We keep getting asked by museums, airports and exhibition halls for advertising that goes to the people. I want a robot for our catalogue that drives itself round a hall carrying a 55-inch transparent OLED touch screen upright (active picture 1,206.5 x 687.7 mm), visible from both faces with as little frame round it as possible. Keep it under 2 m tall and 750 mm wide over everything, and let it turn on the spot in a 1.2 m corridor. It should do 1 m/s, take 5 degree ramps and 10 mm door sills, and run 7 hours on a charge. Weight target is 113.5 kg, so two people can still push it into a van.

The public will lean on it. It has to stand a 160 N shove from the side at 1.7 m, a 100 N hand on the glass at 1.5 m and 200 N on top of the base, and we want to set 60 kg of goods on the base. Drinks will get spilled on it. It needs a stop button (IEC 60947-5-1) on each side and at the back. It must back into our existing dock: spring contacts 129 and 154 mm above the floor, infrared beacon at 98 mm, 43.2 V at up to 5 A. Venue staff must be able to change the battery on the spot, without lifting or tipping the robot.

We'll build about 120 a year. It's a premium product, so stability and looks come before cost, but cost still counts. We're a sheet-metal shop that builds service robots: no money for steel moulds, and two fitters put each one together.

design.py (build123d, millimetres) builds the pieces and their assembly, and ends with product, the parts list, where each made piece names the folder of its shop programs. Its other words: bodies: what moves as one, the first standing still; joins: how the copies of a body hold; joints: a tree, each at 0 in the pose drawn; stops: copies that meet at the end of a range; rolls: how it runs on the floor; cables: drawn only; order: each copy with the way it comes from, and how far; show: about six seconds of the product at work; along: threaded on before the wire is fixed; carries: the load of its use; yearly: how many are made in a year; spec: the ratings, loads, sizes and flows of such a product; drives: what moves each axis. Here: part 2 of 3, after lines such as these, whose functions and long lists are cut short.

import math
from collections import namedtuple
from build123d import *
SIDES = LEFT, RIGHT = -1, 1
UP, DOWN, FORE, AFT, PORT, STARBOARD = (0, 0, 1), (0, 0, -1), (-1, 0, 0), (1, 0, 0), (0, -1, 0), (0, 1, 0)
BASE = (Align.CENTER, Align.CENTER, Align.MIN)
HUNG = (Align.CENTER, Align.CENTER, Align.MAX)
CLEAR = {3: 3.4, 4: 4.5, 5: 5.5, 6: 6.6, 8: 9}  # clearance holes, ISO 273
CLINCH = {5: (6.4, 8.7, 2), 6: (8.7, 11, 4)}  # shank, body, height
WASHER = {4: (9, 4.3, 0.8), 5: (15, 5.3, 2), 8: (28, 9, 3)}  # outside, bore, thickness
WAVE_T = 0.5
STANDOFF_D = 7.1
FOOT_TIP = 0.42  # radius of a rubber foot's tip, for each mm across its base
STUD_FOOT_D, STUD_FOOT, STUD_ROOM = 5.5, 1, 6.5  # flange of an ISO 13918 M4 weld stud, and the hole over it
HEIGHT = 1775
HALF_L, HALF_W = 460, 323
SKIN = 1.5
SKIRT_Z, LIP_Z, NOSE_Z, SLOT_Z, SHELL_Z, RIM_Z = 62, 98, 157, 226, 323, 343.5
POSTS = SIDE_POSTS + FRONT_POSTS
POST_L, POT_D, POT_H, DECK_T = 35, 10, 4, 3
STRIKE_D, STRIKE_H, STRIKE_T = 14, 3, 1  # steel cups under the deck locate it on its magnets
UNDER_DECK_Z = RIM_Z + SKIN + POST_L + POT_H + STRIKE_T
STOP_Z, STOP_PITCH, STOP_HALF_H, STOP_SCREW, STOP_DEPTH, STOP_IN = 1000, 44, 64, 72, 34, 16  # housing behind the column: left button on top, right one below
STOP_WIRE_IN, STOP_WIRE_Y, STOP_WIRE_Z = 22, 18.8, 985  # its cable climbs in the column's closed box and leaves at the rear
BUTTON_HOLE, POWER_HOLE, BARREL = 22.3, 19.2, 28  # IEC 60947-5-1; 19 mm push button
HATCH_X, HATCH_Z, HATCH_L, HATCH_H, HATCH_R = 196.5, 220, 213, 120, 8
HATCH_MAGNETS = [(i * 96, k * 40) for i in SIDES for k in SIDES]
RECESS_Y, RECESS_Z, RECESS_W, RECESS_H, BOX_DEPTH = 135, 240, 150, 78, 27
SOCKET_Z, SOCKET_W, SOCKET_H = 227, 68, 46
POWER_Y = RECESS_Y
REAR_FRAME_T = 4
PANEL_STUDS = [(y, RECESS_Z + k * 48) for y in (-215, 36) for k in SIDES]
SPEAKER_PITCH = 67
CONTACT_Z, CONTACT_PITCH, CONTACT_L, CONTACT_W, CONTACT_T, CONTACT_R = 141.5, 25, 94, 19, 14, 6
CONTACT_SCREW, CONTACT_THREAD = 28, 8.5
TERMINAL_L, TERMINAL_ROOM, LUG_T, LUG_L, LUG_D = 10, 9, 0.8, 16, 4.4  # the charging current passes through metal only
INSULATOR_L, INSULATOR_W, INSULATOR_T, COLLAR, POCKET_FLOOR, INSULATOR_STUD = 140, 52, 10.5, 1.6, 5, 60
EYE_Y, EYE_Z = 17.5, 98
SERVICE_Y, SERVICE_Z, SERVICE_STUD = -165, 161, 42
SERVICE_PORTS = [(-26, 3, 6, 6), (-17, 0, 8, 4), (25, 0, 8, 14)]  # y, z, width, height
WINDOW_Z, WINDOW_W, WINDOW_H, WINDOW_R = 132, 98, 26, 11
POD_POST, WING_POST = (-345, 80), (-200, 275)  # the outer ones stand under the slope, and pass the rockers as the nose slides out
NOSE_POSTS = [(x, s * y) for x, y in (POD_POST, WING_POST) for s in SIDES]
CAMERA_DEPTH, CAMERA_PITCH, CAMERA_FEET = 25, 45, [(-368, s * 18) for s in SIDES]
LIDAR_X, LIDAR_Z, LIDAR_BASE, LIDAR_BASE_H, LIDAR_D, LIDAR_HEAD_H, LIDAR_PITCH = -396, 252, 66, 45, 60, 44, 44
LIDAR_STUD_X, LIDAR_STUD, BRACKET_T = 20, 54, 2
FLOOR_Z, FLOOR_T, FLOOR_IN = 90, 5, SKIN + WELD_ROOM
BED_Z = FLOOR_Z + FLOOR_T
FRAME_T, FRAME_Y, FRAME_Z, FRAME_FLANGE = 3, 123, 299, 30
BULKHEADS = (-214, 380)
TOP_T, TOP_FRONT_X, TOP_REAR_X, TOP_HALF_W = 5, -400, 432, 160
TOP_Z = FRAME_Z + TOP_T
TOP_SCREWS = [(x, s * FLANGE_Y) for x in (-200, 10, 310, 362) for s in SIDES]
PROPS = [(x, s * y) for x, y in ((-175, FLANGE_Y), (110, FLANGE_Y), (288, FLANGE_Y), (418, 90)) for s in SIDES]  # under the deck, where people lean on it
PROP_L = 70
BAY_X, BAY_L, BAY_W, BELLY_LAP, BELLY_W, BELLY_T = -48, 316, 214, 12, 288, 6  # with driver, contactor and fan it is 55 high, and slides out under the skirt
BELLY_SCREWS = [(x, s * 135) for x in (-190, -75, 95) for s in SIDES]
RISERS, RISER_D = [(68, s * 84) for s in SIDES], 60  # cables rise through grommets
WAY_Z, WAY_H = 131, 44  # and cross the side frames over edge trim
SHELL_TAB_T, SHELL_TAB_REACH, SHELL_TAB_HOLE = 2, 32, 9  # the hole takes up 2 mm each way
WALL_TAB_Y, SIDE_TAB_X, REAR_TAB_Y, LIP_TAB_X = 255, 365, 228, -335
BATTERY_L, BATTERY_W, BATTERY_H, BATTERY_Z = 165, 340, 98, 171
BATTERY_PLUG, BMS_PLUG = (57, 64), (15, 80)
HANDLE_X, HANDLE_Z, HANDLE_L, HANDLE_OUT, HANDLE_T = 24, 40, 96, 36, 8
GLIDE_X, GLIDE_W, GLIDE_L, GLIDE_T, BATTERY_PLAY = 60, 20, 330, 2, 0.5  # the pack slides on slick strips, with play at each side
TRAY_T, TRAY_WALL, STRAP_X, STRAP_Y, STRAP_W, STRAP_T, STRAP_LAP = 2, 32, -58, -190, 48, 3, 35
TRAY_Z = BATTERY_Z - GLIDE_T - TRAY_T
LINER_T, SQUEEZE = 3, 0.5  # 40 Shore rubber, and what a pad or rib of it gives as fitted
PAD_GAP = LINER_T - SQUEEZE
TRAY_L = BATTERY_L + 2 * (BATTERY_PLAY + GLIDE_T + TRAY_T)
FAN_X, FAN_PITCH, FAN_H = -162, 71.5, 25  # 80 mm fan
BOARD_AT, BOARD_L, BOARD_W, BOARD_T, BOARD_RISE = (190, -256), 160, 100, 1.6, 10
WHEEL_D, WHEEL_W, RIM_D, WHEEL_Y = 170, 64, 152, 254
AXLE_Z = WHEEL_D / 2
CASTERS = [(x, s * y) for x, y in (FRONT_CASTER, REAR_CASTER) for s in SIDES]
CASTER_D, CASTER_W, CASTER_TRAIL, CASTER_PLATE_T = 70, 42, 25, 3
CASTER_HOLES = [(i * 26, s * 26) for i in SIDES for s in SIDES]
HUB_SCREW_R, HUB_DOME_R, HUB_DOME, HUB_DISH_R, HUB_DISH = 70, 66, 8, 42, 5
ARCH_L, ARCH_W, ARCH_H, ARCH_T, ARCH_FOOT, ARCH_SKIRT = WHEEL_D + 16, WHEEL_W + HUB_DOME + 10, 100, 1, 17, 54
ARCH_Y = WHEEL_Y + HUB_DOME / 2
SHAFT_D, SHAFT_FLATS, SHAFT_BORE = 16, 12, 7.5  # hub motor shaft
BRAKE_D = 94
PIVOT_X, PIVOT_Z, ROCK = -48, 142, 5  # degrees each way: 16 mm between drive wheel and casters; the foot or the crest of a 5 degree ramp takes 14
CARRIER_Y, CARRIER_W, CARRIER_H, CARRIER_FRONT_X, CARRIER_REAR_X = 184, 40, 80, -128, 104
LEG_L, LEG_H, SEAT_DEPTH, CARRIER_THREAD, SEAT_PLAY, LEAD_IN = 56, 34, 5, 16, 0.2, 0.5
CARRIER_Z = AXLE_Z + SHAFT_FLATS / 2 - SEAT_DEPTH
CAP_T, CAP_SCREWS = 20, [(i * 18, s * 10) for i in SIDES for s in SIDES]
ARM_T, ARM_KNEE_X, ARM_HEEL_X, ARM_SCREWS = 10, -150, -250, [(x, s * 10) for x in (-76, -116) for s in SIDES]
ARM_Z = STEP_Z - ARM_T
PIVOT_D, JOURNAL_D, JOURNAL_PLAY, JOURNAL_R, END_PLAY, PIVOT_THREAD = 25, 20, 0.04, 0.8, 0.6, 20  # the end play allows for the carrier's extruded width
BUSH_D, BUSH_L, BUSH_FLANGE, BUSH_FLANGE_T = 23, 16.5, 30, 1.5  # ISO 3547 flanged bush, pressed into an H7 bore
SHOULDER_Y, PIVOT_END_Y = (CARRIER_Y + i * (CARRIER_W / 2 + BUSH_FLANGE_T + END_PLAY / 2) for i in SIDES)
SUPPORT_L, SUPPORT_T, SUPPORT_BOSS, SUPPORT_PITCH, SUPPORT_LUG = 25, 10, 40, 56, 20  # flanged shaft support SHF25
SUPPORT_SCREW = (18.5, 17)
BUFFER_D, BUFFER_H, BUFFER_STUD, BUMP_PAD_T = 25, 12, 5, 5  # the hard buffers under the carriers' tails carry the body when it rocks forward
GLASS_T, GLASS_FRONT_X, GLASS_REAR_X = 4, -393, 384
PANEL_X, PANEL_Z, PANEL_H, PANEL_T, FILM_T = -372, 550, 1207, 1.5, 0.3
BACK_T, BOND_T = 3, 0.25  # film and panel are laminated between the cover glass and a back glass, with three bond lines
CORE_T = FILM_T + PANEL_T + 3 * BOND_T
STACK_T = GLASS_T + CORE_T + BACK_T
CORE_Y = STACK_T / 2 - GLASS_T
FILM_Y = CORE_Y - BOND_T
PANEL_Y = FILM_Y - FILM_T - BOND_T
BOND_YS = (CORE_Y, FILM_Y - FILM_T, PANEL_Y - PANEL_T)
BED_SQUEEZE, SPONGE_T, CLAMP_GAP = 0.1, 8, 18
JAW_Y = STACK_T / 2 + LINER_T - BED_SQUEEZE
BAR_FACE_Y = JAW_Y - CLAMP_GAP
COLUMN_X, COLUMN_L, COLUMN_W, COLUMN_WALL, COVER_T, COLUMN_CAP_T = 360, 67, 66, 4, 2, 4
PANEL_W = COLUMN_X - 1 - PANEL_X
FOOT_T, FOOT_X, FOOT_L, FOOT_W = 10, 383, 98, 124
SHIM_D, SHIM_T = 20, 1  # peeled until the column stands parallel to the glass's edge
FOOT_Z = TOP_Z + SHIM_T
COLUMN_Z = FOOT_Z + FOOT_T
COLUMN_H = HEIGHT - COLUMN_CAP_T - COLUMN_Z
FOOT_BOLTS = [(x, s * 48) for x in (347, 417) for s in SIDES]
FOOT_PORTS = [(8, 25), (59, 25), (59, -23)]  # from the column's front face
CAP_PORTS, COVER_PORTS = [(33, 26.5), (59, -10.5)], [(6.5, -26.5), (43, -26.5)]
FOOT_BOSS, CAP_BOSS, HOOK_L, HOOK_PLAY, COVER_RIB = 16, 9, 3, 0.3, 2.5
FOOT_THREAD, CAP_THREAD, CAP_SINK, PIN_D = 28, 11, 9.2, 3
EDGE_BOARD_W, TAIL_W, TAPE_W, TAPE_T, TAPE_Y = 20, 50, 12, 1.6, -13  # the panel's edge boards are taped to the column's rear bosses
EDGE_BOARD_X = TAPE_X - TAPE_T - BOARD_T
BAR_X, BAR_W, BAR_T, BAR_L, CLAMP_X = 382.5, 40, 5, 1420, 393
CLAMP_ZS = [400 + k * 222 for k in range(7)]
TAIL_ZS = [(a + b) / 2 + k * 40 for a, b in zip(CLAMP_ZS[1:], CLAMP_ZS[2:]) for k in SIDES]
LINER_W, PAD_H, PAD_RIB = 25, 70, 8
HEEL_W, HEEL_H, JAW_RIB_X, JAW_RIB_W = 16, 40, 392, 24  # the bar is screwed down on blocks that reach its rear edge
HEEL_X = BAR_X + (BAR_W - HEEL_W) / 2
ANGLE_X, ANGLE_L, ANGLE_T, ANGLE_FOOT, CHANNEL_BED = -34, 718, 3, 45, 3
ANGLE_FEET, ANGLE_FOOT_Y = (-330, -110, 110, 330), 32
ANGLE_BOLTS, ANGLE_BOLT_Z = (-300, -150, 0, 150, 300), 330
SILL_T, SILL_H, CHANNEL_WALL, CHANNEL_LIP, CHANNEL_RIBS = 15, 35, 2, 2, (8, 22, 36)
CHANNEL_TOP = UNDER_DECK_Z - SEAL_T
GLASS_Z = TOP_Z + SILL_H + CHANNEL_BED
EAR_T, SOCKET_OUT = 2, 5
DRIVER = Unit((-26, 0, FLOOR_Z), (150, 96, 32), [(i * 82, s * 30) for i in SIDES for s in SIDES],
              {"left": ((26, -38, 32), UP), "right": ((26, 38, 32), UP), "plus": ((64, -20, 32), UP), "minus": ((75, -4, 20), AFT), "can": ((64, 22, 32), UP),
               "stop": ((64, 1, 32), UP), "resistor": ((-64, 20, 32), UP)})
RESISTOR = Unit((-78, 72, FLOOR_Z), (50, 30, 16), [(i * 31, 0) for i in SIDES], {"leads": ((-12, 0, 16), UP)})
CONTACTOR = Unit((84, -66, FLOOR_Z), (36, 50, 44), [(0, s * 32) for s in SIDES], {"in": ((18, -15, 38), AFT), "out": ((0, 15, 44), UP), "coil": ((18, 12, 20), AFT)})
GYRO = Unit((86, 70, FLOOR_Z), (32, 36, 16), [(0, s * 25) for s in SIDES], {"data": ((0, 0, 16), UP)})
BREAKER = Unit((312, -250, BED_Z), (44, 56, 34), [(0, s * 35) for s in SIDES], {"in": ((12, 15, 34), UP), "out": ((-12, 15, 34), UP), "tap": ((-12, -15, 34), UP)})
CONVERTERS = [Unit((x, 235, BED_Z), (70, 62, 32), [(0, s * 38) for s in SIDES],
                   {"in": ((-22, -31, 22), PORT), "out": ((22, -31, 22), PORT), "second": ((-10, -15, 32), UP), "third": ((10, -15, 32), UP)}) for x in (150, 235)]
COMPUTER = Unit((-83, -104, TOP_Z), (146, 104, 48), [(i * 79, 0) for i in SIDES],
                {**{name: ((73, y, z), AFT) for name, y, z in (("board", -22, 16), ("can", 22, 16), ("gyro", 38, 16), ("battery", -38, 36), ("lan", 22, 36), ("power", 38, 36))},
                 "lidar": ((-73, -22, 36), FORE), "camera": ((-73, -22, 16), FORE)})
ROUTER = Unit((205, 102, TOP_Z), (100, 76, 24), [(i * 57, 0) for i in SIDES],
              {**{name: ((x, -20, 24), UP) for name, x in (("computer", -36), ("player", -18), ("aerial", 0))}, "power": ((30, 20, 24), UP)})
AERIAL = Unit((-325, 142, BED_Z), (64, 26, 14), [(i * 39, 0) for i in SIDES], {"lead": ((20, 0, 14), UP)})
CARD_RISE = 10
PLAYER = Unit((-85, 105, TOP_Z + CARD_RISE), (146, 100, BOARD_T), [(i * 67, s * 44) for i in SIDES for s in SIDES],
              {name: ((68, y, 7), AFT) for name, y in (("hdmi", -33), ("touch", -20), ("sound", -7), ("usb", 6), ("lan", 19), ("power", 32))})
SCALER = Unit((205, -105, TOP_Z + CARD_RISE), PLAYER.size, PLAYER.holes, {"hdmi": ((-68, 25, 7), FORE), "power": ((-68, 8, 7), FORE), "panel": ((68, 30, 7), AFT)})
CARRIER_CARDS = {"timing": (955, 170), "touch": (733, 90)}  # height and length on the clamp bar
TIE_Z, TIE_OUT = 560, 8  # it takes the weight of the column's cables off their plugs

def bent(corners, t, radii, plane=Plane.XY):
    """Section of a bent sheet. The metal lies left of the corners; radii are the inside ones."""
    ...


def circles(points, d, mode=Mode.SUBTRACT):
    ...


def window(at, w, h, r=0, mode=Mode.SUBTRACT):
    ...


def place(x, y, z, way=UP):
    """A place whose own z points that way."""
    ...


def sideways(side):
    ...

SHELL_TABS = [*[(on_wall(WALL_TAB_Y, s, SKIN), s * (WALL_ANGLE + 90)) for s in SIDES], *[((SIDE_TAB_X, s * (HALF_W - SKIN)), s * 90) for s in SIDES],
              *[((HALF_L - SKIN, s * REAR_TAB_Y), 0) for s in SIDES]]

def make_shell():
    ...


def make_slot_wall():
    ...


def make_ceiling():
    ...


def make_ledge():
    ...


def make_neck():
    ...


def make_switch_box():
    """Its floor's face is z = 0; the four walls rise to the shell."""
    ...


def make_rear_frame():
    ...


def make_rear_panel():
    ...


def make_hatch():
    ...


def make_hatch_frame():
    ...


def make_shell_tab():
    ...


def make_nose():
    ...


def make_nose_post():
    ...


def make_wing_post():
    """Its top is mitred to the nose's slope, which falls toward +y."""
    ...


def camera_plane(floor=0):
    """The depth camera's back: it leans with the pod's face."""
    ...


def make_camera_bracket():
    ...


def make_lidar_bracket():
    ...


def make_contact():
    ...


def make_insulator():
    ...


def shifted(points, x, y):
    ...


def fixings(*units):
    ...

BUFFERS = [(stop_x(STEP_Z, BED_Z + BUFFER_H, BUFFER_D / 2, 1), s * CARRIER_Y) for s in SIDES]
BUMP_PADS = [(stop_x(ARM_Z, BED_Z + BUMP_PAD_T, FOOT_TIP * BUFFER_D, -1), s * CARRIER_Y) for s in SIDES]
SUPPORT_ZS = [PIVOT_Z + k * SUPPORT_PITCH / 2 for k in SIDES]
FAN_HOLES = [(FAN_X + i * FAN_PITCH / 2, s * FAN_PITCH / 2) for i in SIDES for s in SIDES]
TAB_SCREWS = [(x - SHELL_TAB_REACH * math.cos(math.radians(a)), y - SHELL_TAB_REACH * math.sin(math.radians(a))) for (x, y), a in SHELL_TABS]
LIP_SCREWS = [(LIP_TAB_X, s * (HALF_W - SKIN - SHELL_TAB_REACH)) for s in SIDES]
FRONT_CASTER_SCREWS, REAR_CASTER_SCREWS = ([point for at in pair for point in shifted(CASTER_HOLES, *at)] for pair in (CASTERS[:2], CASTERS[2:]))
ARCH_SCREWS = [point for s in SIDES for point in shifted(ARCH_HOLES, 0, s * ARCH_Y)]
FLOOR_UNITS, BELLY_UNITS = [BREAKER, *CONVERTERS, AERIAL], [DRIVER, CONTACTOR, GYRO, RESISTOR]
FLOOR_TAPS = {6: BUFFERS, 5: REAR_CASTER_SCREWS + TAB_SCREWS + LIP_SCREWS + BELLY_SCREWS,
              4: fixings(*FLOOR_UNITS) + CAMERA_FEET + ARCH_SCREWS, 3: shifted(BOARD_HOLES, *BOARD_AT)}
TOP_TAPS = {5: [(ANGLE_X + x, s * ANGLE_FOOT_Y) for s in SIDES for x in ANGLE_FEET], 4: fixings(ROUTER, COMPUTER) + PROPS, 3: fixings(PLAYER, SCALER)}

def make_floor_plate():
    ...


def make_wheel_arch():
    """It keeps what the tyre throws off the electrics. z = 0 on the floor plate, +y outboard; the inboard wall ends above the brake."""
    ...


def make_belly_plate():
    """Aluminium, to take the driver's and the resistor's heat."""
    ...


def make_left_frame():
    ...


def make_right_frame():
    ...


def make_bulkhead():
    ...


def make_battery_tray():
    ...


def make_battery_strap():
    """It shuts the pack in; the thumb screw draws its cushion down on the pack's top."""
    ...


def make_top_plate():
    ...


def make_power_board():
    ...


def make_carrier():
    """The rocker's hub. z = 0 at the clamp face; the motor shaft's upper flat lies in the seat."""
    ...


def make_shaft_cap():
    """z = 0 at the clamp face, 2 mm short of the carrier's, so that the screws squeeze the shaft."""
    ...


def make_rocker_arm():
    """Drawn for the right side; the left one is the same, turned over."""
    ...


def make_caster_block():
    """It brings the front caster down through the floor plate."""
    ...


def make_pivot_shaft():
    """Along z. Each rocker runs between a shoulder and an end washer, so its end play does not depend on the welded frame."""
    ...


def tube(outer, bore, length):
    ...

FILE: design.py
# ---------------------------------------------------------------- column and glass clamps

def column_section():
    """6063 extrusion; x = 0 at the front face. The box's inner wall is the glass clamp's fixed jaw."""
    half, w = COLUMN_W / 2, COLUMN_WALL
    with BuildSketch() as section:
        window((COLUMN_L / 2, (half + JAW_Y) / 2), COLUMN_L, half - JAW_Y, mode=Mode.ADD)
        window((COLUMN_L / 2, (half + JAW_Y) / 2), COLUMN_L - 2 * w, half - JAW_Y - 2 * w)
        window((COLUMN_L - w / 2, COVER_T / 2), w, COLUMN_W - COVER_T, mode=Mode.ADD)
        window((JAW_RIB_X - COLUMN_X, JAW_Y + w), JAW_RIB_W, 2 * w, mode=Mode.ADD)  # it takes the clamp's screws and their leverage
        for at in FOOT_PORTS:
            window(at, FOOT_BOSS, FOOT_BOSS, mode=Mode.ADD)
        for at, length in zip(CAP_PORTS, (CAP_BOSS, FOOT_BOSS)):  # the rear one widens the seat of the panel's edge boards
            window(at, length, CAP_BOSS, mode=Mode.ADD)
        window((COLUMN_L - FOOT_BOSS - HOOK_L / 2, 1.5 * COVER_T - half), HOOK_L, COVER_T, mode=Mode.ADD)  # the cover hooks behind this lip
        fillet(section.vertices(), 0.8)
        circles(FOOT_PORTS, 6.8)
        circles(CAP_PORTS, 3.3)
    return section.sketch


def cover_section():
    """All along its length a tongue keeps it from gaping, and a rib over the clamp bar keeps its edge off the glass."""
    half = COLUMN_W / 2
    with BuildSketch() as section:
        window((COLUMN_L / 2, COVER_T / 2 - half), COLUMN_L, COVER_T, mode=Mode.ADD)
        window((COVER_T / 2, (BAR_FACE_Y - half) / 2), COVER_T, half + BAR_FACE_Y, mode=Mode.ADD)
        for at in COVER_PORTS:
            window(at, CAP_BOSS, CAP_BOSS, mode=Mode.ADD)
        window((COVER_PORTS[1][0] + (CAP_BOSS + HOOK_L) / 2, 2.5 * COVER_T + HOOK_PLAY - half), HOOK_L, COVER_T, mode=Mode.ADD)
        window((COVER_T + COVER_RIB / 2, BAR_FACE_Y - BAR_T - HOOK_PLAY - COVER_T / 2), COVER_RIB, COVER_T, mode=Mode.ADD)
        fillet(section.vertices(), 0.8)
        circles(COVER_PORTS, 3.3)
    return section.sketch


def make_column():
    with BuildPart() as column:
        extrude(column_section(), COLUMN_H, dir=UP)
        with Locations(*[place(x, y, 0, DOWN) for x, y in FOOT_PORTS]):
            Hole(4, FOOT_THREAD)
        with Locations(*[(x, y, COLUMN_H) for x, y in CAP_PORTS]):
            Hole(2, CAP_THREAD)
        with Locations(*[place(CLAMP_X - COLUMN_X, JAW_Y, z - COLUMN_Z, PORT) for z in CLAMP_ZS]):
            Hole(2.5, 2 * COLUMN_WALL)
        with Locations(place(COLUMN_L, STOP_WIRE_Y, STOP_WIRE_Z - COLUMN_Z, AFT)):  # the stop buttons' cable
            Hole(5, FOOT_BOSS + 1)
        with Locations(*[place(COLUMN_L, 0, z - COLUMN_Z, AFT) for z in STOP_SCREW_ZS]):
            Hole(2, 2 * COLUMN_WALL)
    return column.part


def make_column_cover():
    with BuildPart() as cover:
        extrude(cover_section(), COLUMN_H, dir=UP)
        with Locations(*[(x, y, COLUMN_H) for x, y in COVER_PORTS]):
            Hole(2, CAP_THREAD)
    return cover.part


def make_column_cap():
    with BuildPart() as cap:
        with BuildSketch():
            window((COLUMN_L / 2, 0), COLUMN_L, COLUMN_W, 1, Mode.ADD)
            window((0, 0), 2 * (GLASS_REAR_X - COLUMN_X + 3), STACK_T + 3, 1)
        extrude(amount=-COLUMN_CAP_T)
        with Locations(*CAP_PORTS, *COVER_PORTS):
            CounterSinkHole(CLEAR[4] / 2, CAP_SINK / 2, counter_sink_angle=90)
    return cap.part


def make_column_foot():
    with BuildPart() as foot:
        with BuildSketch():
            window((FOOT_X - COLUMN_X, 0), FOOT_L, FOOT_W, 8, Mode.ADD)
            window((22, -FOOT_W / 2), 20, FOOT_W - 20, 6)  # cables
            window((STOP_WIRE_IN, FOOT_W / 2), 12, FOOT_W - 24, 5)  # the stop buttons' cable
            circles(shifted(FOOT_BOLTS, -COLUMN_X, 0) + FOOT_PORTS, CLEAR[8])
            circles(COVER_PORTS, PIN_D)
        extrude(amount=FOOT_T)
    return foot.part


def card_screws():
    return [z + k * (length / 2 - 6) for z, length in CARRIER_CARDS.values() for k in SIDES]


def make_clamp_bar():
    """y = 0 on the sponge, z = 0 at the glass's lower edge."""
    with BuildPart() as bar:
        Box(BAR_W, BAR_T, BAR_L, align=(Align.CENTER, Align.MAX, Align.MIN))
        with Locations(*[place(CLAMP_X - BAR_X, 0, z - GLASS_Z, PORT) for z in CLAMP_ZS]):
            Hole(CLEAR[5] / 2, BAR_T)
        with Locations(*[place(0, 0, z - GLASS_Z, PORT) for z in card_screws()]):
            Hole(1.5, BAR_T)
    return bar.part


def make_clamp_block():
    """z = 0 on the column's jaw; its height is the drawn bar's own."""
    with BuildPart() as block:
        Box(HEEL_W, HEEL_H, CLAMP_GAP, align=BASE)
        with Locations((CLAMP_X - HEEL_X, 0, 0)):
            Hole(CLEAR[5] / 2)
    return block.part


def liner(t):
    with BuildPart() as strip:
        with BuildSketch():
            RectangleRounded(LINER_W, BAR_L, 1)
        extrude(amount=t)
    return strip.part


def make_glass_strip():
    return liner(LINER_T)


def make_clamp_strip():
    """Firm closed-cell EPDM sponge, about 0.11 MPa as fitted; it also shuts the column's slot against spray."""
    return liner(SPONGE_T)


def make_pad():
    """The battery's end stop; the slot lets the rubber bulge."""
    with BuildPart() as pad:
        with BuildSketch():
            RectangleRounded(LINER_W, PAD_H, 1)
            SlotOverall(PAD_H - PAD_RIB, LINER_W - 2 * PAD_RIB, rotation=90, mode=Mode.SUBTRACT)
        extrude(amount=LINER_T)
    return pad.part


def make_glass_angle():
    with BuildPart() as angle:
        extrude(bent([(SILL_T / 2, CHANNEL_TOP - CHANNEL_LIP - TOP_Z), (SILL_T / 2, 0), (ANGLE_FOOT, 0)], ANGLE_T, ANGLE_T, Plane.YZ), ANGLE_L / 2, both=True)
        with Locations(*[(x, ANGLE_FOOT_Y) for x in ANGLE_FEET]):
            Hole(3)  # wide, so that the angle can close on the sill
        with Locations(*[place(x, 0, ANGLE_BOLT_Z - TOP_Z, PORT) for x in ANGLE_BOLTS]):
            Hole(3.5)
    return angle.part


def make_glass_sill():
    with BuildPart() as sill:
        Box(ANGLE_L, SILL_T, SILL_H, align=BASE)
        with Locations(*[place(x, 0, ANGLE_BOLT_Z - TOP_Z, PORT) for x in ANGLE_BOLTS]):
            Hole(CLEAR[6] / 2)
    return sill.part


def channel_section():
    high = CHANNEL_TOP - TOP_Z - SILL_H
    with BuildSketch() as section:
        window((0, high / 2), SILL_T, high, mode=Mode.ADD)
        window((0, high - CHANNEL_LIP / 2), SILL_T + 2 * ANGLE_T, CHANNEL_LIP, mode=Mode.ADD)  # the deck's seal lies on these lips
        window((0, high / 2 + CHANNEL_BED), SILL_T - 2 * CHANNEL_WALL, high)
        with Locations(*[(s * (STACK_T / 2 - SQUEEZE + 1.5), z) for z in CHANNEL_RIBS for s in SIDES]):  # only these ribs are squeezed
            SlotOverall(3, 2)
    return section.sketch


def make_glass_channel():
    with BuildPart() as channel:
        extrude(Plane.YZ * channel_section(), ANGLE_L / 2, both=True)
    return channel.part


# ---------------------------------------------------------------- bought: screen

def make_glass(t):
    with BuildPart() as glass:
        Box(GLASS_REAR_X - GLASS_FRONT_X, t, HEIGHT - GLASS_Z, align=(Align.MIN, Align.MAX, Align.MIN))
    return glass.part


def make_bond_film():
    with BuildPart() as film:
        Box(PANEL_W, BOND_T, PANEL_H, align=(Align.MIN, Align.MAX, Align.MIN))
    return film.part


def make_touch_film():
    with BuildPart() as film:
        Box(PANEL_W, FILM_T, PANEL_H, align=(Align.MIN, Align.MAX, Align.MIN))
        with Locations((0, 0, CARRIER_CARDS["touch"][0] - PANEL_Z)):  # tail
            Box(EDGE_BOARD_X - 1 - PANEL_X, FILM_T, 24, align=(Align.MIN, Align.MAX, Align.CENTER))
    return film.part


def make_panel():
    """The OLED with its flex tails, which pass between the clamp's blocks, and its two edge boards."""
    wide, reach = PANEL_W, EDGE_BOARD_X - PANEL_X
    tails = [z - PANEL_Z for z in TAIL_ZS]
    corner = (Align.MIN, Align.MAX, Align.CENTER)
    with BuildPart() as panel:
        Box(wide, PANEL_T, PANEL_H, align=(Align.MIN, Align.MAX, Align.MIN))
        with Locations(*[(wide, 0, z) for z in tails]):
            Box(reach - wide, FILM_T, TAIL_W, align=corner)
        for row in (tails[:4], tails[4:]):
            with Locations((reach, 0, (row[0] + row[-1]) / 2)):
                Box(BOARD_T, EDGE_BOARD_W, row[-1] - row[0] + TAIL_W + 10, align=corner)
    return panel.part


def make_resin_border():
    """It fills the space between the two glasses round film and panel, so that the clamps load neither."""
    with BuildPart() as border:
        add(make_glass(CORE_T))
        for y, layer in ((FILM_Y, make_touch_film()), (PANEL_Y, make_panel()), *((y, make_bond_film()) for y in BOND_YS)):
            with Locations((PANEL_X - GLASS_FRONT_X, y - CORE_Y, PANEL_Z - GLASS_Z)):
                add(layer, mode=Mode.SUBTRACT)
    return border.part


def make_board_tape():
    with BuildPart() as tape:
        Box(TAPE_W, TAIL_W, TAPE_T, align=BASE)
    return tape.part


def carrier_card(length, chips):
    """A small board on an insulating carrier; y runs up the column."""
    with BuildPart() as card:
        Box(34, length, EAR_T, align=BASE)
        Box(32, length - 26, EAR_T + BOARD_T, align=BASE)
        with GridLocations(0, 28, 1, chips):
            Box(16, 16, 6, align=BASE)
        with GridLocations(0, length - 34, 1, 2):
            Box(20, 6, 8, align=BASE)
        with GridLocations(0, length - 12, 1, 2):
            Hole(CLEAR[3] / 2)
    return card.part


# ---------------------------------------------------------------- bought: hub motor (z outward along the axle), the rocker's bearings, and caster

def turned(*profile):
    with BuildPart() as piece:
        with BuildSketch(Plane.XZ):
            Polygon(*profile, align=None)
        revolve()
    return piece.part


def make_motor_stator():
    """Hollow shaft with two flats, brake, bearings' inner rings, slotted stack, windings and encoder board."""
    shoulder, end = CARRIER_Y + CARRIER_W / 2 - WHEEL_Y, CARRIER_Y - CARRIER_W / 2 - WHEEL_Y - 2
    with BuildPart() as stator:
        add(turned((0, end), (SHAFT_D / 2, end), (SHAFT_D / 2, shoulder), (11.4, shoulder), (11.4, -19), (16, -19), (16, -3), (38, -3), (38, -15), (62, -15),
                   (62, 15), (38, 15), (38, 3), (16, 3), (16, 17), (11.4, 17), (11.4, 27), (0, 27)))
        with Locations((0, 0, shoulder)):  # the brake's case and its release lever; its disc and springs are not drawn
            Cylinder(BRAKE_D / 2, -WHEEL_W / 2 - 0.5 - shoulder, align=BASE)
        with Locations((0, 0, shoulder + 8)), PolarLocations(BRAKE_D / 2, 1, 35):
            Box(44, 4, 10)
        with PolarLocations(55, 27):
            Box(16, 2.5, 30, mode=Mode.SUBTRACT)
        with PolarLocations(51, 27, 360 / 54):
            Box(14, 8, 44)
        with Locations((0, 0, -17)):
            Cylinder(32, BOARD_T)
        with Locations((0, 0, end)):
            with GridLocations(0, SHAFT_FLATS + SHAFT_D, 1, 2):
                Box(SHAFT_D, SHAFT_D, shoulder - end, align=BASE, mode=Mode.SUBTRACT)
            Cylinder(SHAFT_BORE / 2, -end, align=BASE, mode=Mode.SUBTRACT)
    return stator.part


def make_motor_rotor():
    """Shell with end plates, the outer one domed and dished, bearings' outer rings and twenty magnets."""
    rim, half, crown = RIM_D / 2, WHEEL_W / 2, WHEEL_W / 2 + HUB_DOME
    with BuildPart() as rotor:
        add(turned((11.45, -half), (rim, -half), (rim, half), (HUB_DOME_R, half), (HUB_DOME_R - HUB_DOME, crown), (HUB_DISH_R, crown),
                   (HUB_DISH_R - HUB_DISH, crown - HUB_DISH), (0, crown - HUB_DISH), (0, 28), (11.45, 28),
                   (11.45, 17.5), (21, 17.5), (21, 26), (66, 26), (66, -26), (21, -26), (21, -20), (11.45, -20)))
        with PolarLocations(64.5, 20):
            Box(3.6, 15, 30)
        with Locations((0, 0, half)), PolarLocations(HUB_SCREW_R, 6):  # end plate screws
            Cylinder(3, 1.2, align=BASE)
    return rotor.part


def make_tyre():
    with BuildPart() as tyre:
        with BuildSketch(Plane.XZ) as section:
            window(((WHEEL_D + RIM_D) / 4, 0), (WHEEL_D - RIM_D) / 2, WHEEL_W, mode=Mode.ADD)
            fillet(section.vertices().group_by(Axis.X)[-1], 6)
            with Locations((WHEEL_D / 2, 0)), GridLocations(0, 24, 1, 2):
                Rectangle(4, 2.5, mode=Mode.SUBTRACT)
        revolve()
    return tyre.part


def make_pivot_bush():
    """z = 0 under the flange."""
    with BuildPart() as bush:
        Cylinder(BUSH_FLANGE / 2, BUSH_FLANGE_T, align=BASE)
        Cylinder(BUSH_D / 2, BUSH_L - BUSH_FLANGE_T, align=HUNG)
        Hole(JOURNAL_D / 2 + 0.01)
        chamfer(bush.edges().filter_by(GeomType.CIRCLE).group_by(Axis.Z)[-1].sort_by(SortBy.RADIUS)[0], JOURNAL_R)
    return bush.part


def make_shaft_support():
    """y = 0 on the side frame; one screw draws its slit shut."""
    with BuildPart() as support:
        with BuildSketch(Plane.XZ):
            SlotOverall(SUPPORT_PITCH + 14, 26, rotation=90)
            circles([(0, k * SUPPORT_PITCH / 2) for k in SIDES], CLEAR[6])
        extrude(amount=-SUPPORT_T)
        with BuildSketch(Plane.XZ):
            Circle(SUPPORT_BOSS / 2)
            Rectangle(PIVOT_D, SUPPORT_LUG, align=(Align.MIN, Align.CENTER))
        extrude(amount=-SUPPORT_L)
        with BuildSketch(Plane.XZ):
            Circle(PIVOT_D / 2)
            Rectangle(SUPPORT_BOSS, 1.5, align=(Align.MIN, Align.CENTER))
        extrude(amount=-SUPPORT_L, mode=Mode.SUBTRACT)
        with Locations((*SUPPORT_SCREW, SUPPORT_LUG / 2)):
            Cylinder(4.6, SUPPORT_LUG, align=BASE, mode=Mode.SUBTRACT)
            Cylinder(CLEAR[5] / 2, SUPPORT_LUG / 2, align=HUNG, mode=Mode.SUBTRACT)
            Cylinder(2.5, SUPPORT_BOSS, align=HUNG, mode=Mode.SUBTRACT)
    return support.part


def make_caster_plate():
    with BuildPart() as plate:
        with BuildSketch():
            RectangleRounded(66, 66, 7)
            circles(CASTER_HOLES, CLEAR[5])
        extrude(amount=-CASTER_PLATE_T)
        Cylinder(24, 11, align=HUNG)  # ball race
        Cylinder(6, 16, align=HUNG)
    return plate.part


def make_caster_fork():
    axle = (CASTER_TRAIL, CASTER_D / 2 - FLOOR_Z)
    with BuildPart() as fork:
        with Locations((0, 0, -11.05)):
            Cylinder(23, 6, align=HUNG)
        with BuildSketch(Plane.XZ):
            Polygon((-20, -16), (-11, axle[1]), (axle[0] + 30, axle[1]), (22, -16), align=None)
            circles([axle], CASTER_D - 8, Mode.ADD)
            circles([axle], 8.1)
        extrude(amount=4, both=True)
        Cylinder(6.05, 16.2, align=HUNG, mode=Mode.SUBTRACT)
    return fork.part


def make_caster_wheel():
    """Twin wheels on one axle, along z."""
    with BuildPart() as wheel:
        with BuildSketch(Plane.XZ) as section:
            window((CASTER_D / 4, CASTER_W / 4 + 2.1), CASTER_D / 2, CASTER_W / 2 - 4.2, mode=Mode.ADD)
            fillet(section.vertices().sort_by_distance((CASTER_D, CASTER_W))[0], 9)
            window((16, CASTER_W / 2), 12, 4)
            window((2, 0), 4, CASTER_W, mode=Mode.ADD)
            mirror(about=Plane.XZ)
        revolve()
    return wheel.part


# ---------------------------------------------------------------- bought: electrics; buttons, fan and lidar are one piece each

def sockets(unit):
    for point, way in unit.sockets.values():
        with Locations(place(*point, way)):
            Box(12, 9, 2 * SOCKET_OUT)


def cased(unit, fins=0):
    """A case on a base plate with fixing ears."""
    length, width, height = unit.size
    x, y = (max(abs(point[k]) for point in unit.holes) + 6 for k in (0, 1))
    with BuildPart() as case:
        Box(length, width, height, align=BASE)
        fillet(case.edges().filter_by(Axis.Z), 3)
        if fins:
            with Locations((0, 0, height)), GridLocations(0, 8, 1, fins):
                Box(length * 0.6, 4, 12, mode=Mode.SUBTRACT)
        with BuildSketch():
            RectangleRounded(max(2 * x, length), max(2 * y, width), 3)
            circles(unit.holes, CLEAR[4])
        extrude(amount=EAR_T)
        sockets(unit)
    return case.part


def open_card(unit):
    """A bare board with heat sink, chips and sockets."""
    with BuildPart() as card:
        Box(*unit.size, align=BASE)
        Box(40, 40, 5, align=BASE)
        with GridLocations(0, 6.4, 1, 7):
            Box(40, 1.6, 16, align=BASE)
        with GridLocations(76, 24, 2, 3):
            Box(16, 12, 3.5, align=BASE)
        for (x, y, z), way in unit.sockets.values():
            with Locations((x, y, 0)):
                Box(2 * SOCKET_OUT, 11, z + 4, align=BASE)
        with Locations(*unit.holes):
            Hole(1.6)
    return card.part


def make_battery():
    with BuildPart() as battery:
        Box(BATTERY_L, BATTERY_W, BATTERY_H, align=BASE)
        fillet(battery.edges(), 3)
        with Locations((BATTERY_PLUG[0], -BATTERY_W / 2, BATTERY_PLUG[1])):
            Box(37, 24, 18)
        with Locations((BMS_PLUG[0], -BATTERY_W / 2, BMS_PLUG[1])):
            Box(12, 2 * SOCKET_OUT, 9)
        with BuildSketch(Plane.XY.offset(HANDLE_Z)), Locations((HANDLE_X, -BATTERY_W / 2)):  # handle
            RectangleRounded(HANDLE_L + HANDLE_T, 2 * HANDLE_OUT, 6 + HANDLE_T)
            RectangleRounded(HANDLE_L - HANDLE_T, 2 * (HANDLE_OUT - HANDLE_T), 6, mode=Mode.SUBTRACT)
        extrude(amount=HANDLE_T / 2, both=True)
    return battery.part


def make_glide_strip():
    with BuildPart() as strip:
        Box(GLIDE_W, GLIDE_L, GLIDE_T, align=BASE)
        chamfer(strip.edges().filter_by(Axis.X).group_by(Axis.Z)[-1], GLIDE_T - LEAD_IN)
    return strip.part


def make_ring_terminal():
    """Its barrel points along +x."""
    with BuildPart() as lug:
        with BuildSketch():
            Circle(4)
            window((LUG_L / 2, 0), LUG_L, LUG_D - 1, mode=Mode.ADD)
            Circle(WASHER[4][1] / 2, mode=Mode.SUBTRACT)
        extrude(amount=LUG_T)
        with Locations(place(LUG_L, 0, LUG_D / 2 + 0.1, AFT)):
            Cylinder(LUG_D / 2, LUG_L / 2, align=HUNG)
    return lug.part


def make_fan():
    with BuildPart() as fan:
        with BuildSketch():
            RectangleRounded(80, 80, 4)
            Circle(38, mode=Mode.SUBTRACT)
            circles(shifted(FAN_HOLES, -FAN_X, 0), CLEAR[4])
        extrude(amount=FAN_H)
        Cylinder(16, FAN_H - 2, align=BASE)
        with PolarLocations(27, 4):  # struts
            Box(24, 4, 2, align=BASE)
        with Locations((0, 0, 13)), PolarLocations(25, 7):
            Box(22, 1.2, 20, rotation=(40, 0, 0))
    return fan.part


def make_lidar():
    """It hangs from its base, z = 0."""
    with BuildPart() as lidar:
        Box(LIDAR_BASE, LIDAR_BASE, LIDAR_BASE_H, align=HUNG)
        fillet(lidar.edges().filter_by(Axis.Z), 4)
        Cylinder(LIDAR_D / 2, LIDAR_BASE_H + LIDAR_HEAD_H, align=HUNG)
        chamfer(lidar.edges().group_by(Axis.Z)[0], 4)
        with Locations(place(LIDAR_BASE / 2, 0, -10, AFT)):
            Cylinder(6, 2 * SOCKET_OUT)
        with GridLocations(LIDAR_PITCH, LIDAR_PITCH, 2, 2):
            Hole(1.5, 8)
    return lidar.part


def make_depth_camera():
    with BuildPart() as camera:
        with BuildSketch():
            RectangleRounded(WINDOW_W - 2.5, WINDOW_H - 2.5, WINDOW_R - 1)
        extrude(amount=CAMERA_DEPTH)
        with Locations(place(0, 0, 0, DOWN)), GridLocations(CAMERA_PITCH, 0, 2, 1):
            Hole(1.5, 8)
    return camera.part


def make_stop_button():
    with BuildPart() as button:
        Cylinder(11, BARREL, align=HUNG)
        Cylinder(14.5, 7, align=BASE)
        Cylinder(12, 12, align=BASE)
        with Locations((0, 0, 11)):
            Cylinder(17.5, 12, align=BASE)
        fillet(button.edges().group_by(Axis.Z)[-1], 3)
    return button.part


def panel_piece(thread, bezel):
    """A round fitting with a bezel and a ring groove in its face."""
    r, face = thread / 2, bezel / 2
    return turned((0, -BARREL), (r, -BARREL), (r, 0), (face, 0), (face, 1), (face - 1, 2), (r - 1, 2), (r - 1, 1), (r - 2, 1), (r - 2, 2), (0, 2))


def make_charge_socket():
    with BuildPart() as socket:
        with BuildSketch():  # rubber flap and its hinge tab
            window((0, -5), SOCKET_W - 6, SOCKET_H - 14, 2, Mode.ADD)
            window((0, 0), SOCKET_W - 26, SOCKET_H - 4, 2, Mode.ADD)
        extrude(amount=3.5)
        Cylinder(11, BARREL, align=HUNG)
    return socket.part


def make_service_port():
    with BuildPart() as port:
        Box(2 * SERVICE_STUD + 14, 20, 3, align=HUNG)
        Box(2 * SERVICE_STUD - 20, 20, 16, align=HUNG)
        with Locations(*[(y, z) for y, z, w, h in SERVICE_PORTS]):
            Box(5, 3, 8, align=HUNG, mode=Mode.SUBTRACT)
        with GridLocations(2 * SERVICE_STUD, 0, 2, 1):
            CounterBoreHole(CLEAR[4] / 2, STUD_ROOM / 2, 1.2 * STUD_FOOT)
    return port.part


def make_speaker():
    with BuildPart() as speaker:
        Box(130, 54, 30, align=HUNG)
        fillet(speaker.edges().filter_by(Axis.Z), 8)
        Box(14, SPEAKER_PITCH + 10, 6, align=HUNG)
        with GridLocations(60, 0, 2, 1):
            Cone(8, 23, 8, align=HUNG, mode=Mode.SUBTRACT)
        with GridLocations(0, SPEAKER_PITCH, 1, 2):
            Hole(1.5)
    return speaker.part


def make_grommet():
    """z = 0 under the top plate; the small lip is pushed through."""
    r = RISER_D / 2
    return turned((r - 4, -3), (r, -3), (r + 1.5, 0), (r, 0), (r, TOP_T), (r + 4, TOP_T), (r + 4, TOP_T + 3), (r - 4, TOP_T + 3))


def make_edge_trim():
    """z = 0 on the sheet's edge."""
    with BuildPart() as trim:
        with BuildSketch(Plane.YZ):
            window((0, -2.5), FRAME_T + 4, 9, 1.5, Mode.ADD)
            window((0, -5), FRAME_T, 10)
        extrude(amount=TRAY_L / 2 - 14, both=True)
    return trim.part


def make_cable_tie():
    with BuildPart() as tie:
        Box(19, 19, 4, align=BASE)
        with BuildSketch(Plane.XZ), Locations((0, TIE_OUT)):
            SlotOverall(14, 8.6)
            SlotOverall(11.6, 6.2, mode=Mode.SUBTRACT)
        extrude(amount=1.8, both=True)
    return tie.part


# ---------------------------------------------------------------- bought: fasteners

HEADS = {"ISO4762": {3: (5.5, 3, 2.5), 4: (7, 4, 3), 5: (8.5, 5, 4), 6: (10, 6, 5), 8: (13, 8, 6)}, "ISO7380": {3: (5.7, 1.65, 2), 8: (14, 4.4, 5)}}  # across, high, key
PITCH = {3: 0.5, 4: 0.7, 5: 0.8, 6: 1, 8: 1.25}


def screw(d, length, kind="ISO4762"):
    across, high, key = HEADS[kind][d]
    with BuildPart() as piece:
        Cylinder(d / 2, length, align=HUNG)
        Cylinder(across / 2, high, align=BASE)
        chamfer(piece.edges().group_by(Axis.Z)[-1], high / 10 if kind == "ISO4762" else high * 0.7)
        with BuildSketch(Plane.XY.offset(high)):
            RegularPolygon(key / 2, 6, major_radius=False)
        extrude(amount=-high * 0.55, mode=Mode.SUBTRACT)
    return piece.part

def hexagon(flats, high, bore=0, stud=0):
    """A nut; or, with a stud below and a blind thread above, a spacer post."""
    with BuildPart() as piece:
        with BuildSketch():
            RegularPolygon(flats / 2, 6, major_radius=False)
        extrude(amount=high)
        with Locations((0, 0, high)):
            Hole(bore / 2, stud + 2 if stud else high)
        if stud:
            Cylinder(bore / 2, stud, align=HUNG)
    return piece.part


def lock_nut():
    with BuildPart() as nut:
        add(hexagon(10, 5.2, 6))
        add(tube(9, 6, 7))
    return nut.part


def clinch_nut(d):
    shank, body, high = CLINCH[d]
    return turned((d / 2, -0.9), (shank / 2, -0.9), (shank / 2, 0), (body / 2, 0), (body / 2, high), (d / 2, high))


def plug(d, length):
    return turned((0, 0), (d / 2, 0), (d / 2, length), (0, length))


def cushion(d, high):
    """A self-adhesive rubber foot, below z = 0."""
    return turned((0, -high), (FOOT_TIP * d, -high), (d / 2, 0), (0, 0))


def thumb_screw():
    return turned((0, -10), (2.5, -10), (2.5, 0), (5, 0), (5, 7.5), (10, 7.5), (10, 11.5), (0, 11.5))


def strike_cup():
    """z = 0 on the deck; its flared mouth finds the magnet."""
    seat, r = POT_D / 2 + 0.3, STRIKE_D / 2
    return turned((0, 0), (r, 0), (r, STRIKE_H), (seat + 1, STRIKE_H), (seat, STRIKE_H - 1), (seat, STRIKE_T), (0, STRIKE_T))


def weld_stud(length):
    return turned((0, 0), (STUD_FOOT_D / 2, 0), (STUD_FOOT_D / 2, STUD_FOOT), (2, STUD_FOOT), (2, length), (0, length))


def studded(d, high, thread, length):
    """A round body on z = 0 with a stud below it."""
    return turned((0, -length), (thread / 2, -length), (thread / 2, 0), (d / 2, 0), (d / 2, high), (0, high))


# ---------------------------------------------------------------- where things go

REAR_X = HALF_L - SKIN
PANEL_FACE_X = REAR_X - REAR_FRAME_T
BOX_X = HALF_L - BOX_DEPTH
INSULATOR_X = REAR_X - INSULATOR_T
CAP_Z = AXLE_Z - SHAFT_FLATS / 2 + SEAT_DEPTH
STOP_X, WIRE_X = COLUMN_X + COLUMN_L, COLUMN_X + STOP_WIRE_IN
STOPS = [((STOP_X + STOP_IN, -COLUMN_W / 2, STOP_Z + STOP_PITCH), PORT), ((STOP_X + STOP_IN, COLUMN_W / 2, STOP_Z - STOP_PITCH), STARBOARD),
         ((STOP_X + STOP_DEPTH + SKIN, 0, STOP_Z), AFT)]
STOP_SCREW_ZS = [STOP_Z + k * STOP_SCREW for k in SIDES]
TERMINAL_X = INSULATOR_X + POCKET_FLOOR - TERMINAL_L
BOARD_Z = BED_Z + BOARD_RISE
BAR_Y = BAR_FACE_Y - BAR_T
EYES = [(s * EYE_Y, EYE_Z) for s in SIDES]
INSULATOR_STUDS = [(s * INSULATOR_STUD, CONTACT_Z) for s in SIDES]
SERVICE_STUDS = [(SERVICE_Y + s * SERVICE_STUD, SERVICE_Z) for s in SIDES]
LIDAR_STUDS = [(LIDAR_X + i * LIDAR_STUD_X, s * LIDAR_STUD) for i in SIDES for s in SIDES]
CONTACT_ZS = [CONTACT_Z + k * CONTACT_PITCH / 2 for k in SIDES]
CONTACT_SCREWS = [(s * CONTACT_SCREW, z) for z in CONTACT_ZS for s in SIDES]
TERMINALS = [(0, z) for z in CONTACT_ZS]
CARRIERS = [(0, s * CARRIER_Y) for s in SIDES]
SUPPORT_BOLTS = [(z, s) for s in SIDES for z in SUPPORT_ZS]
PAD_Z, ACROSS = BATTERY_Z + 15, Rot(Z=90)
GLIDES = [place(HATCH_X + i * GLIDE_X, 0, TRAY_Z + TRAY_T) for i in SIDES] + [place(HATCH_X + i * (TRAY_L / 2 - TRAY_T), 0, PAD_Z, (-i, 0, 0)) * ACROSS for i in SIDES]
END_PAD = place(HATCH_X, BATTERY_W / 2 + LINER_T, PAD_Z, PORT) * ACROSS


def laid(piece, points, z, way=UP):
    """Copies at plan points, on one level."""
    return [place(x, y, z, way) * piece for x, y in points]


def on_rear(piece, points, x, way):
    return [place(x, y, z, way) * piece for y, z in points]


def both_sides(piece, z):
    """A piece drawn on the right side, and the same turned over for the left."""
    return laid(piece, [(0, 0)], z, DOWN) + laid(piece, [(0, 0)], z)


def handed(piece, x, y, z):
    """A piece drawn on the right side, and the same turned round for the left."""
    return [Location((x, s * y, z), (0, 0, 90 - s * 90)) * piece for s in SIDES]


def on_axles(piece):
    return handed(place(0, 0, 0, STARBOARD) * piece, 0, WHEEL_Y, AXLE_Z)


def on_pivot(piece, y):
    return [place(PIVOT_X, s * y, PIVOT_Z, sideways(s)) * piece for s in SIDES]


if __name__ == "__main__":
    m3x6, m4x6, m4x8, m5x8, m5x10, m5x12, m6x12, m6x20 = screw(3, 6), screw(4, 6), screw(4, 8), screw(5, 8), screw(5, 10), screw(5, 12), screw(6, 12), screw(6, 20)
    nut_m4, nut_m22, post_m3 = hexagon(7, 3.2, 4), hexagon(26, 4, 22), hexagon(5.5, BOARD_RISE, 3, 4)
    stop_button, bush, angle, bulkhead, tab = make_stop_button(), make_pivot_bush(), make_glass_angle(), make_bulkhead(), make_shell_tab()
    glide, tab_washer, bond, tape = make_glide_strip(), tube(*WASHER[5]), make_bond_film(), make_board_tape()
    assembly = Compound(children=[
        Location((0, 0, FLOOR_Z)) * make_floor_plate(),  # Floor plate-1
        Location((0, -FRAME_Y, BED_Z)) * make_left_frame(),  # Left frame-1
        Location((0, FRAME_Y, BED_Z)) * make_right_frame(),  # Right frame-1
        *[place(x, 0, BED_Z, AFT) * bulkhead for x in BULKHEADS],  # Bulkhead
        Location((HATCH_X, 0, TRAY_Z)) * make_battery_tray(),  # Battery tray-1
        *laid(clinch_nut(6), TOP_SCREWS, FRAME_Z - FRAME_T, DOWN),  # Flange nut
        *[place(PIVOT_X, s * (FRAME_Y - FRAME_T), z, sideways(-s)) * clinch_nut(6) for z, s in SUPPORT_BOLTS],  # Web nut
        place(HATCH_X + STRAP_X, STRAP_Y, TRAY_Z, DOWN) * clinch_nut(5),  # Tray nut-1
        *laid(make_edge_trim(), [(HATCH_X, s * (FRAME_Y - FRAME_T / 2)) for s in SIDES], WAY_Z - WAY_H / 2),  # Edge trim

        *laid(make_caster_plate(), CASTERS, FLOOR_Z),  # Caster plate
        *laid(make_caster_fork(), CASTERS, FLOOR_Z),  # Caster fork
        *laid(make_caster_wheel(), shifted(CASTERS, CASTER_TRAIL, 0), CASTER_D / 2, PORT),  # Caster wheel
        *laid(m5x8, REAR_CASTER_SCREWS, FLOOR_Z - CASTER_PLATE_T, DOWN),  # Caster screw
        *laid(make_caster_block(), CASTERS[:2], FLOOR_Z),  # Caster block
        *laid(screw(5, 30), FRONT_CASTER_SCREWS, FLOOR_Z - CASTER_PLATE_T, DOWN),  # Caster block screw

        *handed(make_shaft_support(), PIVOT_X, FRAME_Y, PIVOT_Z),  # Shaft support
        *[place(PIVOT_X, s * (FRAME_Y + SUPPORT_T), z, sideways(s)) * m6x20 for z, s in SUPPORT_BOLTS],  # Support screw
        *handed(Pos(*SUPPORT_SCREW, SUPPORT_LUG / 2) * screw(5, 20), PIVOT_X, FRAME_Y, PIVOT_Z),  # Support clamp screw
        place(PIVOT_X, 0, PIVOT_Z, STARBOARD) * make_pivot_shaft(),  # Pivot shaft-1
        *laid(make_carrier(), CARRIERS, CARRIER_Z),  # Carrier
        *[place(PIVOT_X, y + s * CARRIER_W / 2, PIVOT_Z, sideways(s)) * bush for x, y in CARRIERS for s in SIDES],  # Pivot bush
        *both_sides(make_rocker_arm(), ARM_Z + ARM_T / 2),  # Rocker arm
        *laid(m6x20, [p for at in CARRIERS for p in shifted(ARM_SCREWS, *at)], ARM_Z, DOWN),  # Arm screw
        *on_pivot(tube(*WASHER[8]), PIVOT_END_Y),  # Pivot washer
        *on_pivot(screw(8, 20, "ISO7380"), PIVOT_END_Y + WASHER[8][2]),  # Pivot screw
        *on_axles(make_motor_stator()),  # Motor stator
        *on_axles(make_motor_rotor()),  # Motor rotor
        *on_axles(make_tyre()),  # Tyre
        *laid(make_shaft_cap(), CARRIERS, CAP_Z),  # Shaft cap
        *laid(screw(6, 35), [p for at in CARRIERS for p in shifted(CAP_SCREWS, *at)], CAP_Z - CAP_T, DOWN),  # Cap screw
        *laid(studded(BUFFER_D, BUFFER_H, 6, BUFFER_STUD), BUFFERS, BED_Z),  # Buffer
        *laid(cushion(BUFFER_D, BUMP_PAD_T), BUMP_PADS, BED_Z, DOWN),  # Bump pad
        *handed(make_wheel_arch(), 0, ARCH_Y, BED_Z),  # Wheel arch
        *laid(m4x6, ARCH_SCREWS, BED_Z + ARCH_T),  # Arch screw

        Location((0, 0, FLOOR_Z - BELLY_T)) * make_belly_plate(),  # Belly plate-1
        *laid(m5x12, BELLY_SCREWS, FLOOR_Z - BELLY_T, DOWN),  # Belly screw
        Location(RESISTOR.at) * cased(RESISTOR),  # Braking resistor-1
        Location(DRIVER.at) * cased(DRIVER, 5),  # Motor driver-1
        Location(CONTACTOR.at) * cased(CONTACTOR),  # Contactor-1
        Location(GYRO.at) * cased(GYRO),  # Gyroscope-1
        Location(BREAKER.at) * cased(BREAKER),  # Breaker-1
        Location(CONVERTERS[0].at) * cased(CONVERTERS[0]),  # Computer converter-1
        Location(CONVERTERS[1].at) * cased(CONVERTERS[1]),  # Display converter-1
        Location(AERIAL.at) * cased(AERIAL),  # Antenna-1
        *laid(m4x8, fixings(*FLOOR_UNITS), BED_Z + EAR_T) + laid(m4x8, fixings(*BELLY_UNITS), FLOOR_Z + EAR_T),  # Unit screw
        Location((FAN_X, 0, FLOOR_Z)) * make_fan(),  # Fan-1
        *laid(screw(4, 30), FAN_HOLES, FLOOR_Z + FAN_H),  # Fan screw
        *laid(post_m3, FLOOR_TAPS[3], BED_Z),  # Board post
        Location((*BOARD_AT, BOARD_Z)) * make_power_board(),  # Power board-1
        *laid(m3x6, FLOOR_TAPS[3], BOARD_Z + BOARD_T),  # Board screw
        *[at * glide for at in GLIDES],  # Glide strip
        END_PAD * make_pad(),  # Pad-1
        Location((HATCH_X, 0, BATTERY_Z)) * make_battery(),  # Battery-1
        Location((HATCH_X + STRAP_X, 0, TRAY_Z + TRAY_T)) * make_battery_strap(),  # Battery strap-1
        Location((HATCH_X + STRAP_X, STRAP_LAP - 13 - BATTERY_W / 2, BATTERY_Z + BATTERY_H + PAD_GAP)) * cushion(20, LINER_T),  # Strap cushion-1
        Location((HATCH_X + STRAP_X, STRAP_Y, TRAY_Z + TRAY_T + STRAP_T)) * thumb_screw(),  # Strap screw-1

        Location((0, 0, BED_Z)) * make_camera_bracket(),  # Camera bracket-1
        Location(camera_plane()) * make_depth_camera(),  # Depth camera-1
        *[Location(camera_plane()) * place(s * CAMERA_PITCH / 2, 0, -BRACKET_T, DOWN) * m3x6 for s in SIDES],  # Camera screw
        *laid(m4x8, CAMERA_FEET, FLOOR_Z - BRACKET_T, DOWN),  # Camera foot screw
        Location((0, 0, BED_Z)) * make_nose(),  # Nose-1
        *laid(make_nose_post(), NOSE_POSTS[:2], BED_Z),  # Nose post
        *handed(make_wing_post(), *WING_POST, BED_Z),  # Wing post
        *laid(turned((0, -19), (2.1, -15.6), (2.1, 0), (4, 0), (4, 2), (2.6, 3.5), (0, 3.5)), NOSE_POSTS, FLOOR_Z, DOWN),  # Nose screw

        Location((0, 0, 0)) * make_shell(),  # Shell-1
        Location((0, 0, LIP_Z)) * make_slot_wall(),  # Slot wall-1
        Location((0, 0, SLOT_Z)) * make_ceiling(),  # Slot ceiling-1
        Location((0, 0, SHELL_Z - SKIN)) * make_ledge(),  # Ledge-1
        Location((0, 0, SHELL_Z)) * make_neck(),  # Neck-1
        *[Location((*at, BED_Z), (0, 0, a)) * tab for at, a in SHELL_TABS],  # Shell tab
        *laid(tab_washer, TAB_SCREWS, BED_Z + SHELL_TAB_T),  # Shell washer
        *laid(m5x10, TAB_SCREWS, BED_Z + SHELL_TAB_T + WASHER[5][2]),  # Shell screw
        *[place(LIP_TAB_X, s * (HALF_W - SKIN), FLOOR_Z, DOWN) * Rot(Z=-s * 90) * tab for s in SIDES],  # Lip tab
        *laid(tab_washer, LIP_SCREWS, FLOOR_Z - SHELL_TAB_T, DOWN),  # Lip washer
        *laid(m5x10, LIP_SCREWS, FLOOR_Z - SHELL_TAB_T - WASHER[5][2], DOWN),  # Lip screw
        place(BOX_X, RECESS_Y, RECESS_Z, AFT) * make_switch_box(),  # Switch box-1
        place(HATCH_X, SKIN - HALF_W, HATCH_Z, STARBOARD) * make_hatch_frame(),  # Hatch frame-1
        *[place(HATCH_X + x, SKIN - HALF_W, HATCH_Z + z, STARBOARD) * plug(10, 3) for x, z in HATCH_MAGNETS],  # Hatch magnet
        place(HATCH_X, -HALF_W, HATCH_Z, STARBOARD) * make_hatch(),  # Hatch-1
        *on_rear(weld_stud(12), PANEL_STUDS + SERVICE_STUDS, REAR_X, FORE),  # Rear stud
        *on_rear(weld_stud(16), INSULATOR_STUDS, REAR_X, FORE),  # Insulator stud
        *laid(plug(4, 12), LIDAR_STUDS, SLOT_Z),  # Lidar stud
        *laid(tube(STANDOFF_D, 4, RIM_Z - SHELL_Z + SKIN), POSTS, SHELL_Z - SKIN),  # Ledge standoff

        place(PANEL_FACE_X, 0, 0, AFT) * make_rear_frame(),  # Rear frame-1
        place(PANEL_FACE_X - SKIN, 0, 0, AFT) * make_rear_panel(),  # Rear panel-1
        *on_rear(nut_m4, PANEL_STUDS, PANEL_FACE_X - SKIN, FORE),  # Panel nut
        place(PANEL_FACE_X - SKIN, -RECESS_Y, RECESS_Z, AFT) * make_speaker(),  # Speaker-1
        *on_rear(screw(3, 6, "ISO7380"), [(-RECESS_Y, RECESS_Z + k * SPEAKER_PITCH / 2) for k in SIDES], PANEL_FACE_X, AFT),  # Speaker screw
        place(PANEL_FACE_X, 0, SOCKET_Z, AFT) * make_charge_socket(),  # Charge socket-1
        place(PANEL_FACE_X - SKIN, 0, SOCKET_Z, FORE) * nut_m22,  # Socket nut-1
        *[place(*at, way) * stop_button for at, way in STOPS],  # Stop button
        *[place(*at, way) * place(0, 0, -SKIN, DOWN) * nut_m22 for at, way in STOPS],  # Stop nut
        place(BOX_X, POWER_Y, RECESS_Z, AFT) * panel_piece(19, 22),  # Power button-1
        place(BOX_X - SKIN, POWER_Y, RECESS_Z, FORE) * hexagon(22, 3, 19),  # Power nut-1
        *on_rear(panel_piece(22, 26), EYES, HALF_L, AFT),  # Dock sensor
        *on_rear(nut_m22, EYES, REAR_X, FORE),  # Sensor nut
        place(REAR_X, SERVICE_Y, SERVICE_Z, AFT) * make_service_port(),  # Service port-1
        *on_rear(nut_m4, SERVICE_STUDS, REAR_X - 3, FORE),  # Port nut
        place(INSULATOR_X, 0, CONTACT_Z, AFT) * make_insulator(),  # Insulator-1
        *on_rear(make_contact(), TERMINALS, INSULATOR_X + POCKET_FLOOR, AFT),  # Dock contact
        *on_rear(tube(*WASHER[4]), CONTACT_SCREWS, INSULATOR_X, FORE),  # Contact washer
        *on_rear(screw(4, 12), CONTACT_SCREWS, INSULATOR_X - WASHER[4][2], FORE),  # Contact screw
        *on_rear(hexagon(7, TERMINAL_L, 4, 6), TERMINALS, INSULATOR_X + POCKET_FLOOR, FORE),  # Terminal post
        *on_rear(make_ring_terminal(), TERMINALS, TERMINAL_X, FORE),  # Ring terminal
        *on_rear(tube(*WASHER[4][:2], WAVE_T), TERMINALS, TERMINAL_X - LUG_T, FORE),  # Terminal washer
        *on_rear(m4x6, TERMINALS, TERMINAL_X - LUG_T - WAVE_T, FORE),  # Terminal screw
        *on_rear(nut_m4, INSULATOR_STUDS, INSULATOR_X, FORE),  # Insulator nut
        Location((LIDAR_X, 0, SLOT_Z + SKIN)) * make_lidar_bracket(),  # Lidar bracket-1
        Location((LIDAR_X, 0, LIDAR_Z)) * make_lidar(),  # Lidar-1
        *laid(screw(3, 8), [(LIDAR_X + i * LIDAR_PITCH / 2, s * LIDAR_PITCH / 2) for i in SIDES for s in SIDES], LIDAR_Z + BRACKET_T),  # Lidar screw
        *laid(nut_m4, LIDAR_STUDS, SLOT_Z + SKIN + BRACKET_T),  # Lidar nut

        Location((0, 0, FRAME_Z)) * make_top_plate(),  # Top plate-1
        *laid(hexagon(14, 6.5, 8), FOOT_BOLTS, FRAME_Z, DOWN),  # Weld nut
        *laid(m6x12, TOP_SCREWS, TOP_Z),  # Top screw
        *laid(make_grommet(), RISERS, FRAME_Z),  # Grommet
        *laid(post_m3, TOP_TAPS[3], TOP_Z),  # Card post
        Location(PLAYER.at) * open_card(PLAYER),  # Media player-1
        Location(SCALER.at) * open_card(SCALER),  # Display controller-1
        *laid(m3x6, TOP_TAPS[3], TOP_Z + CARD_RISE + BOARD_T),  # Card screw
        Location(ROUTER.at) * cased(ROUTER),  # Router-1
        *laid(m4x8, fixings(ROUTER), TOP_Z + EAR_T),  # Router screw
        Location(COMPUTER.at) * cased(COMPUTER, 12),  # Navigation computer-1
        *laid(m4x8, fixings(COMPUTER), TOP_Z + EAR_T),  # Computer screw
        *laid(hexagon(7, PROP_L, 4, 6), PROPS, TOP_Z),  # Deck support
        *laid(studded(20, UNDER_DECK_Z - TOP_Z - PROP_L, 4, 6), PROPS, TOP_Z + PROP_L),  # Deck bumper

        *laid(tube(SHIM_D, CLEAR[8], SHIM_T), FOOT_BOLTS, TOP_Z),  # Foot shim
        Location((COLUMN_X, 0, FOOT_Z)) * make_column_foot(),  # Column foot-1
        *laid(plug(PIN_D, 16), shifted(COVER_PORTS, COLUMN_X, 0), FOOT_Z + 1),  # Cover pin
        Location((COLUMN_X, 0, COLUMN_Z)) * make_column(),  # Column-1
        *laid(screw(8, 35), shifted(FOOT_PORTS, COLUMN_X, 0), FOOT_Z, DOWN),  # Column screw
        *laid(screw(8, 25), FOOT_BOLTS, COLUMN_Z),  # Foot screw
        *[Location((ANGLE_X, 0, TOP_Z), (0, 0, 90 - s * 90)) * angle for s in SIDES],  # Glass angle
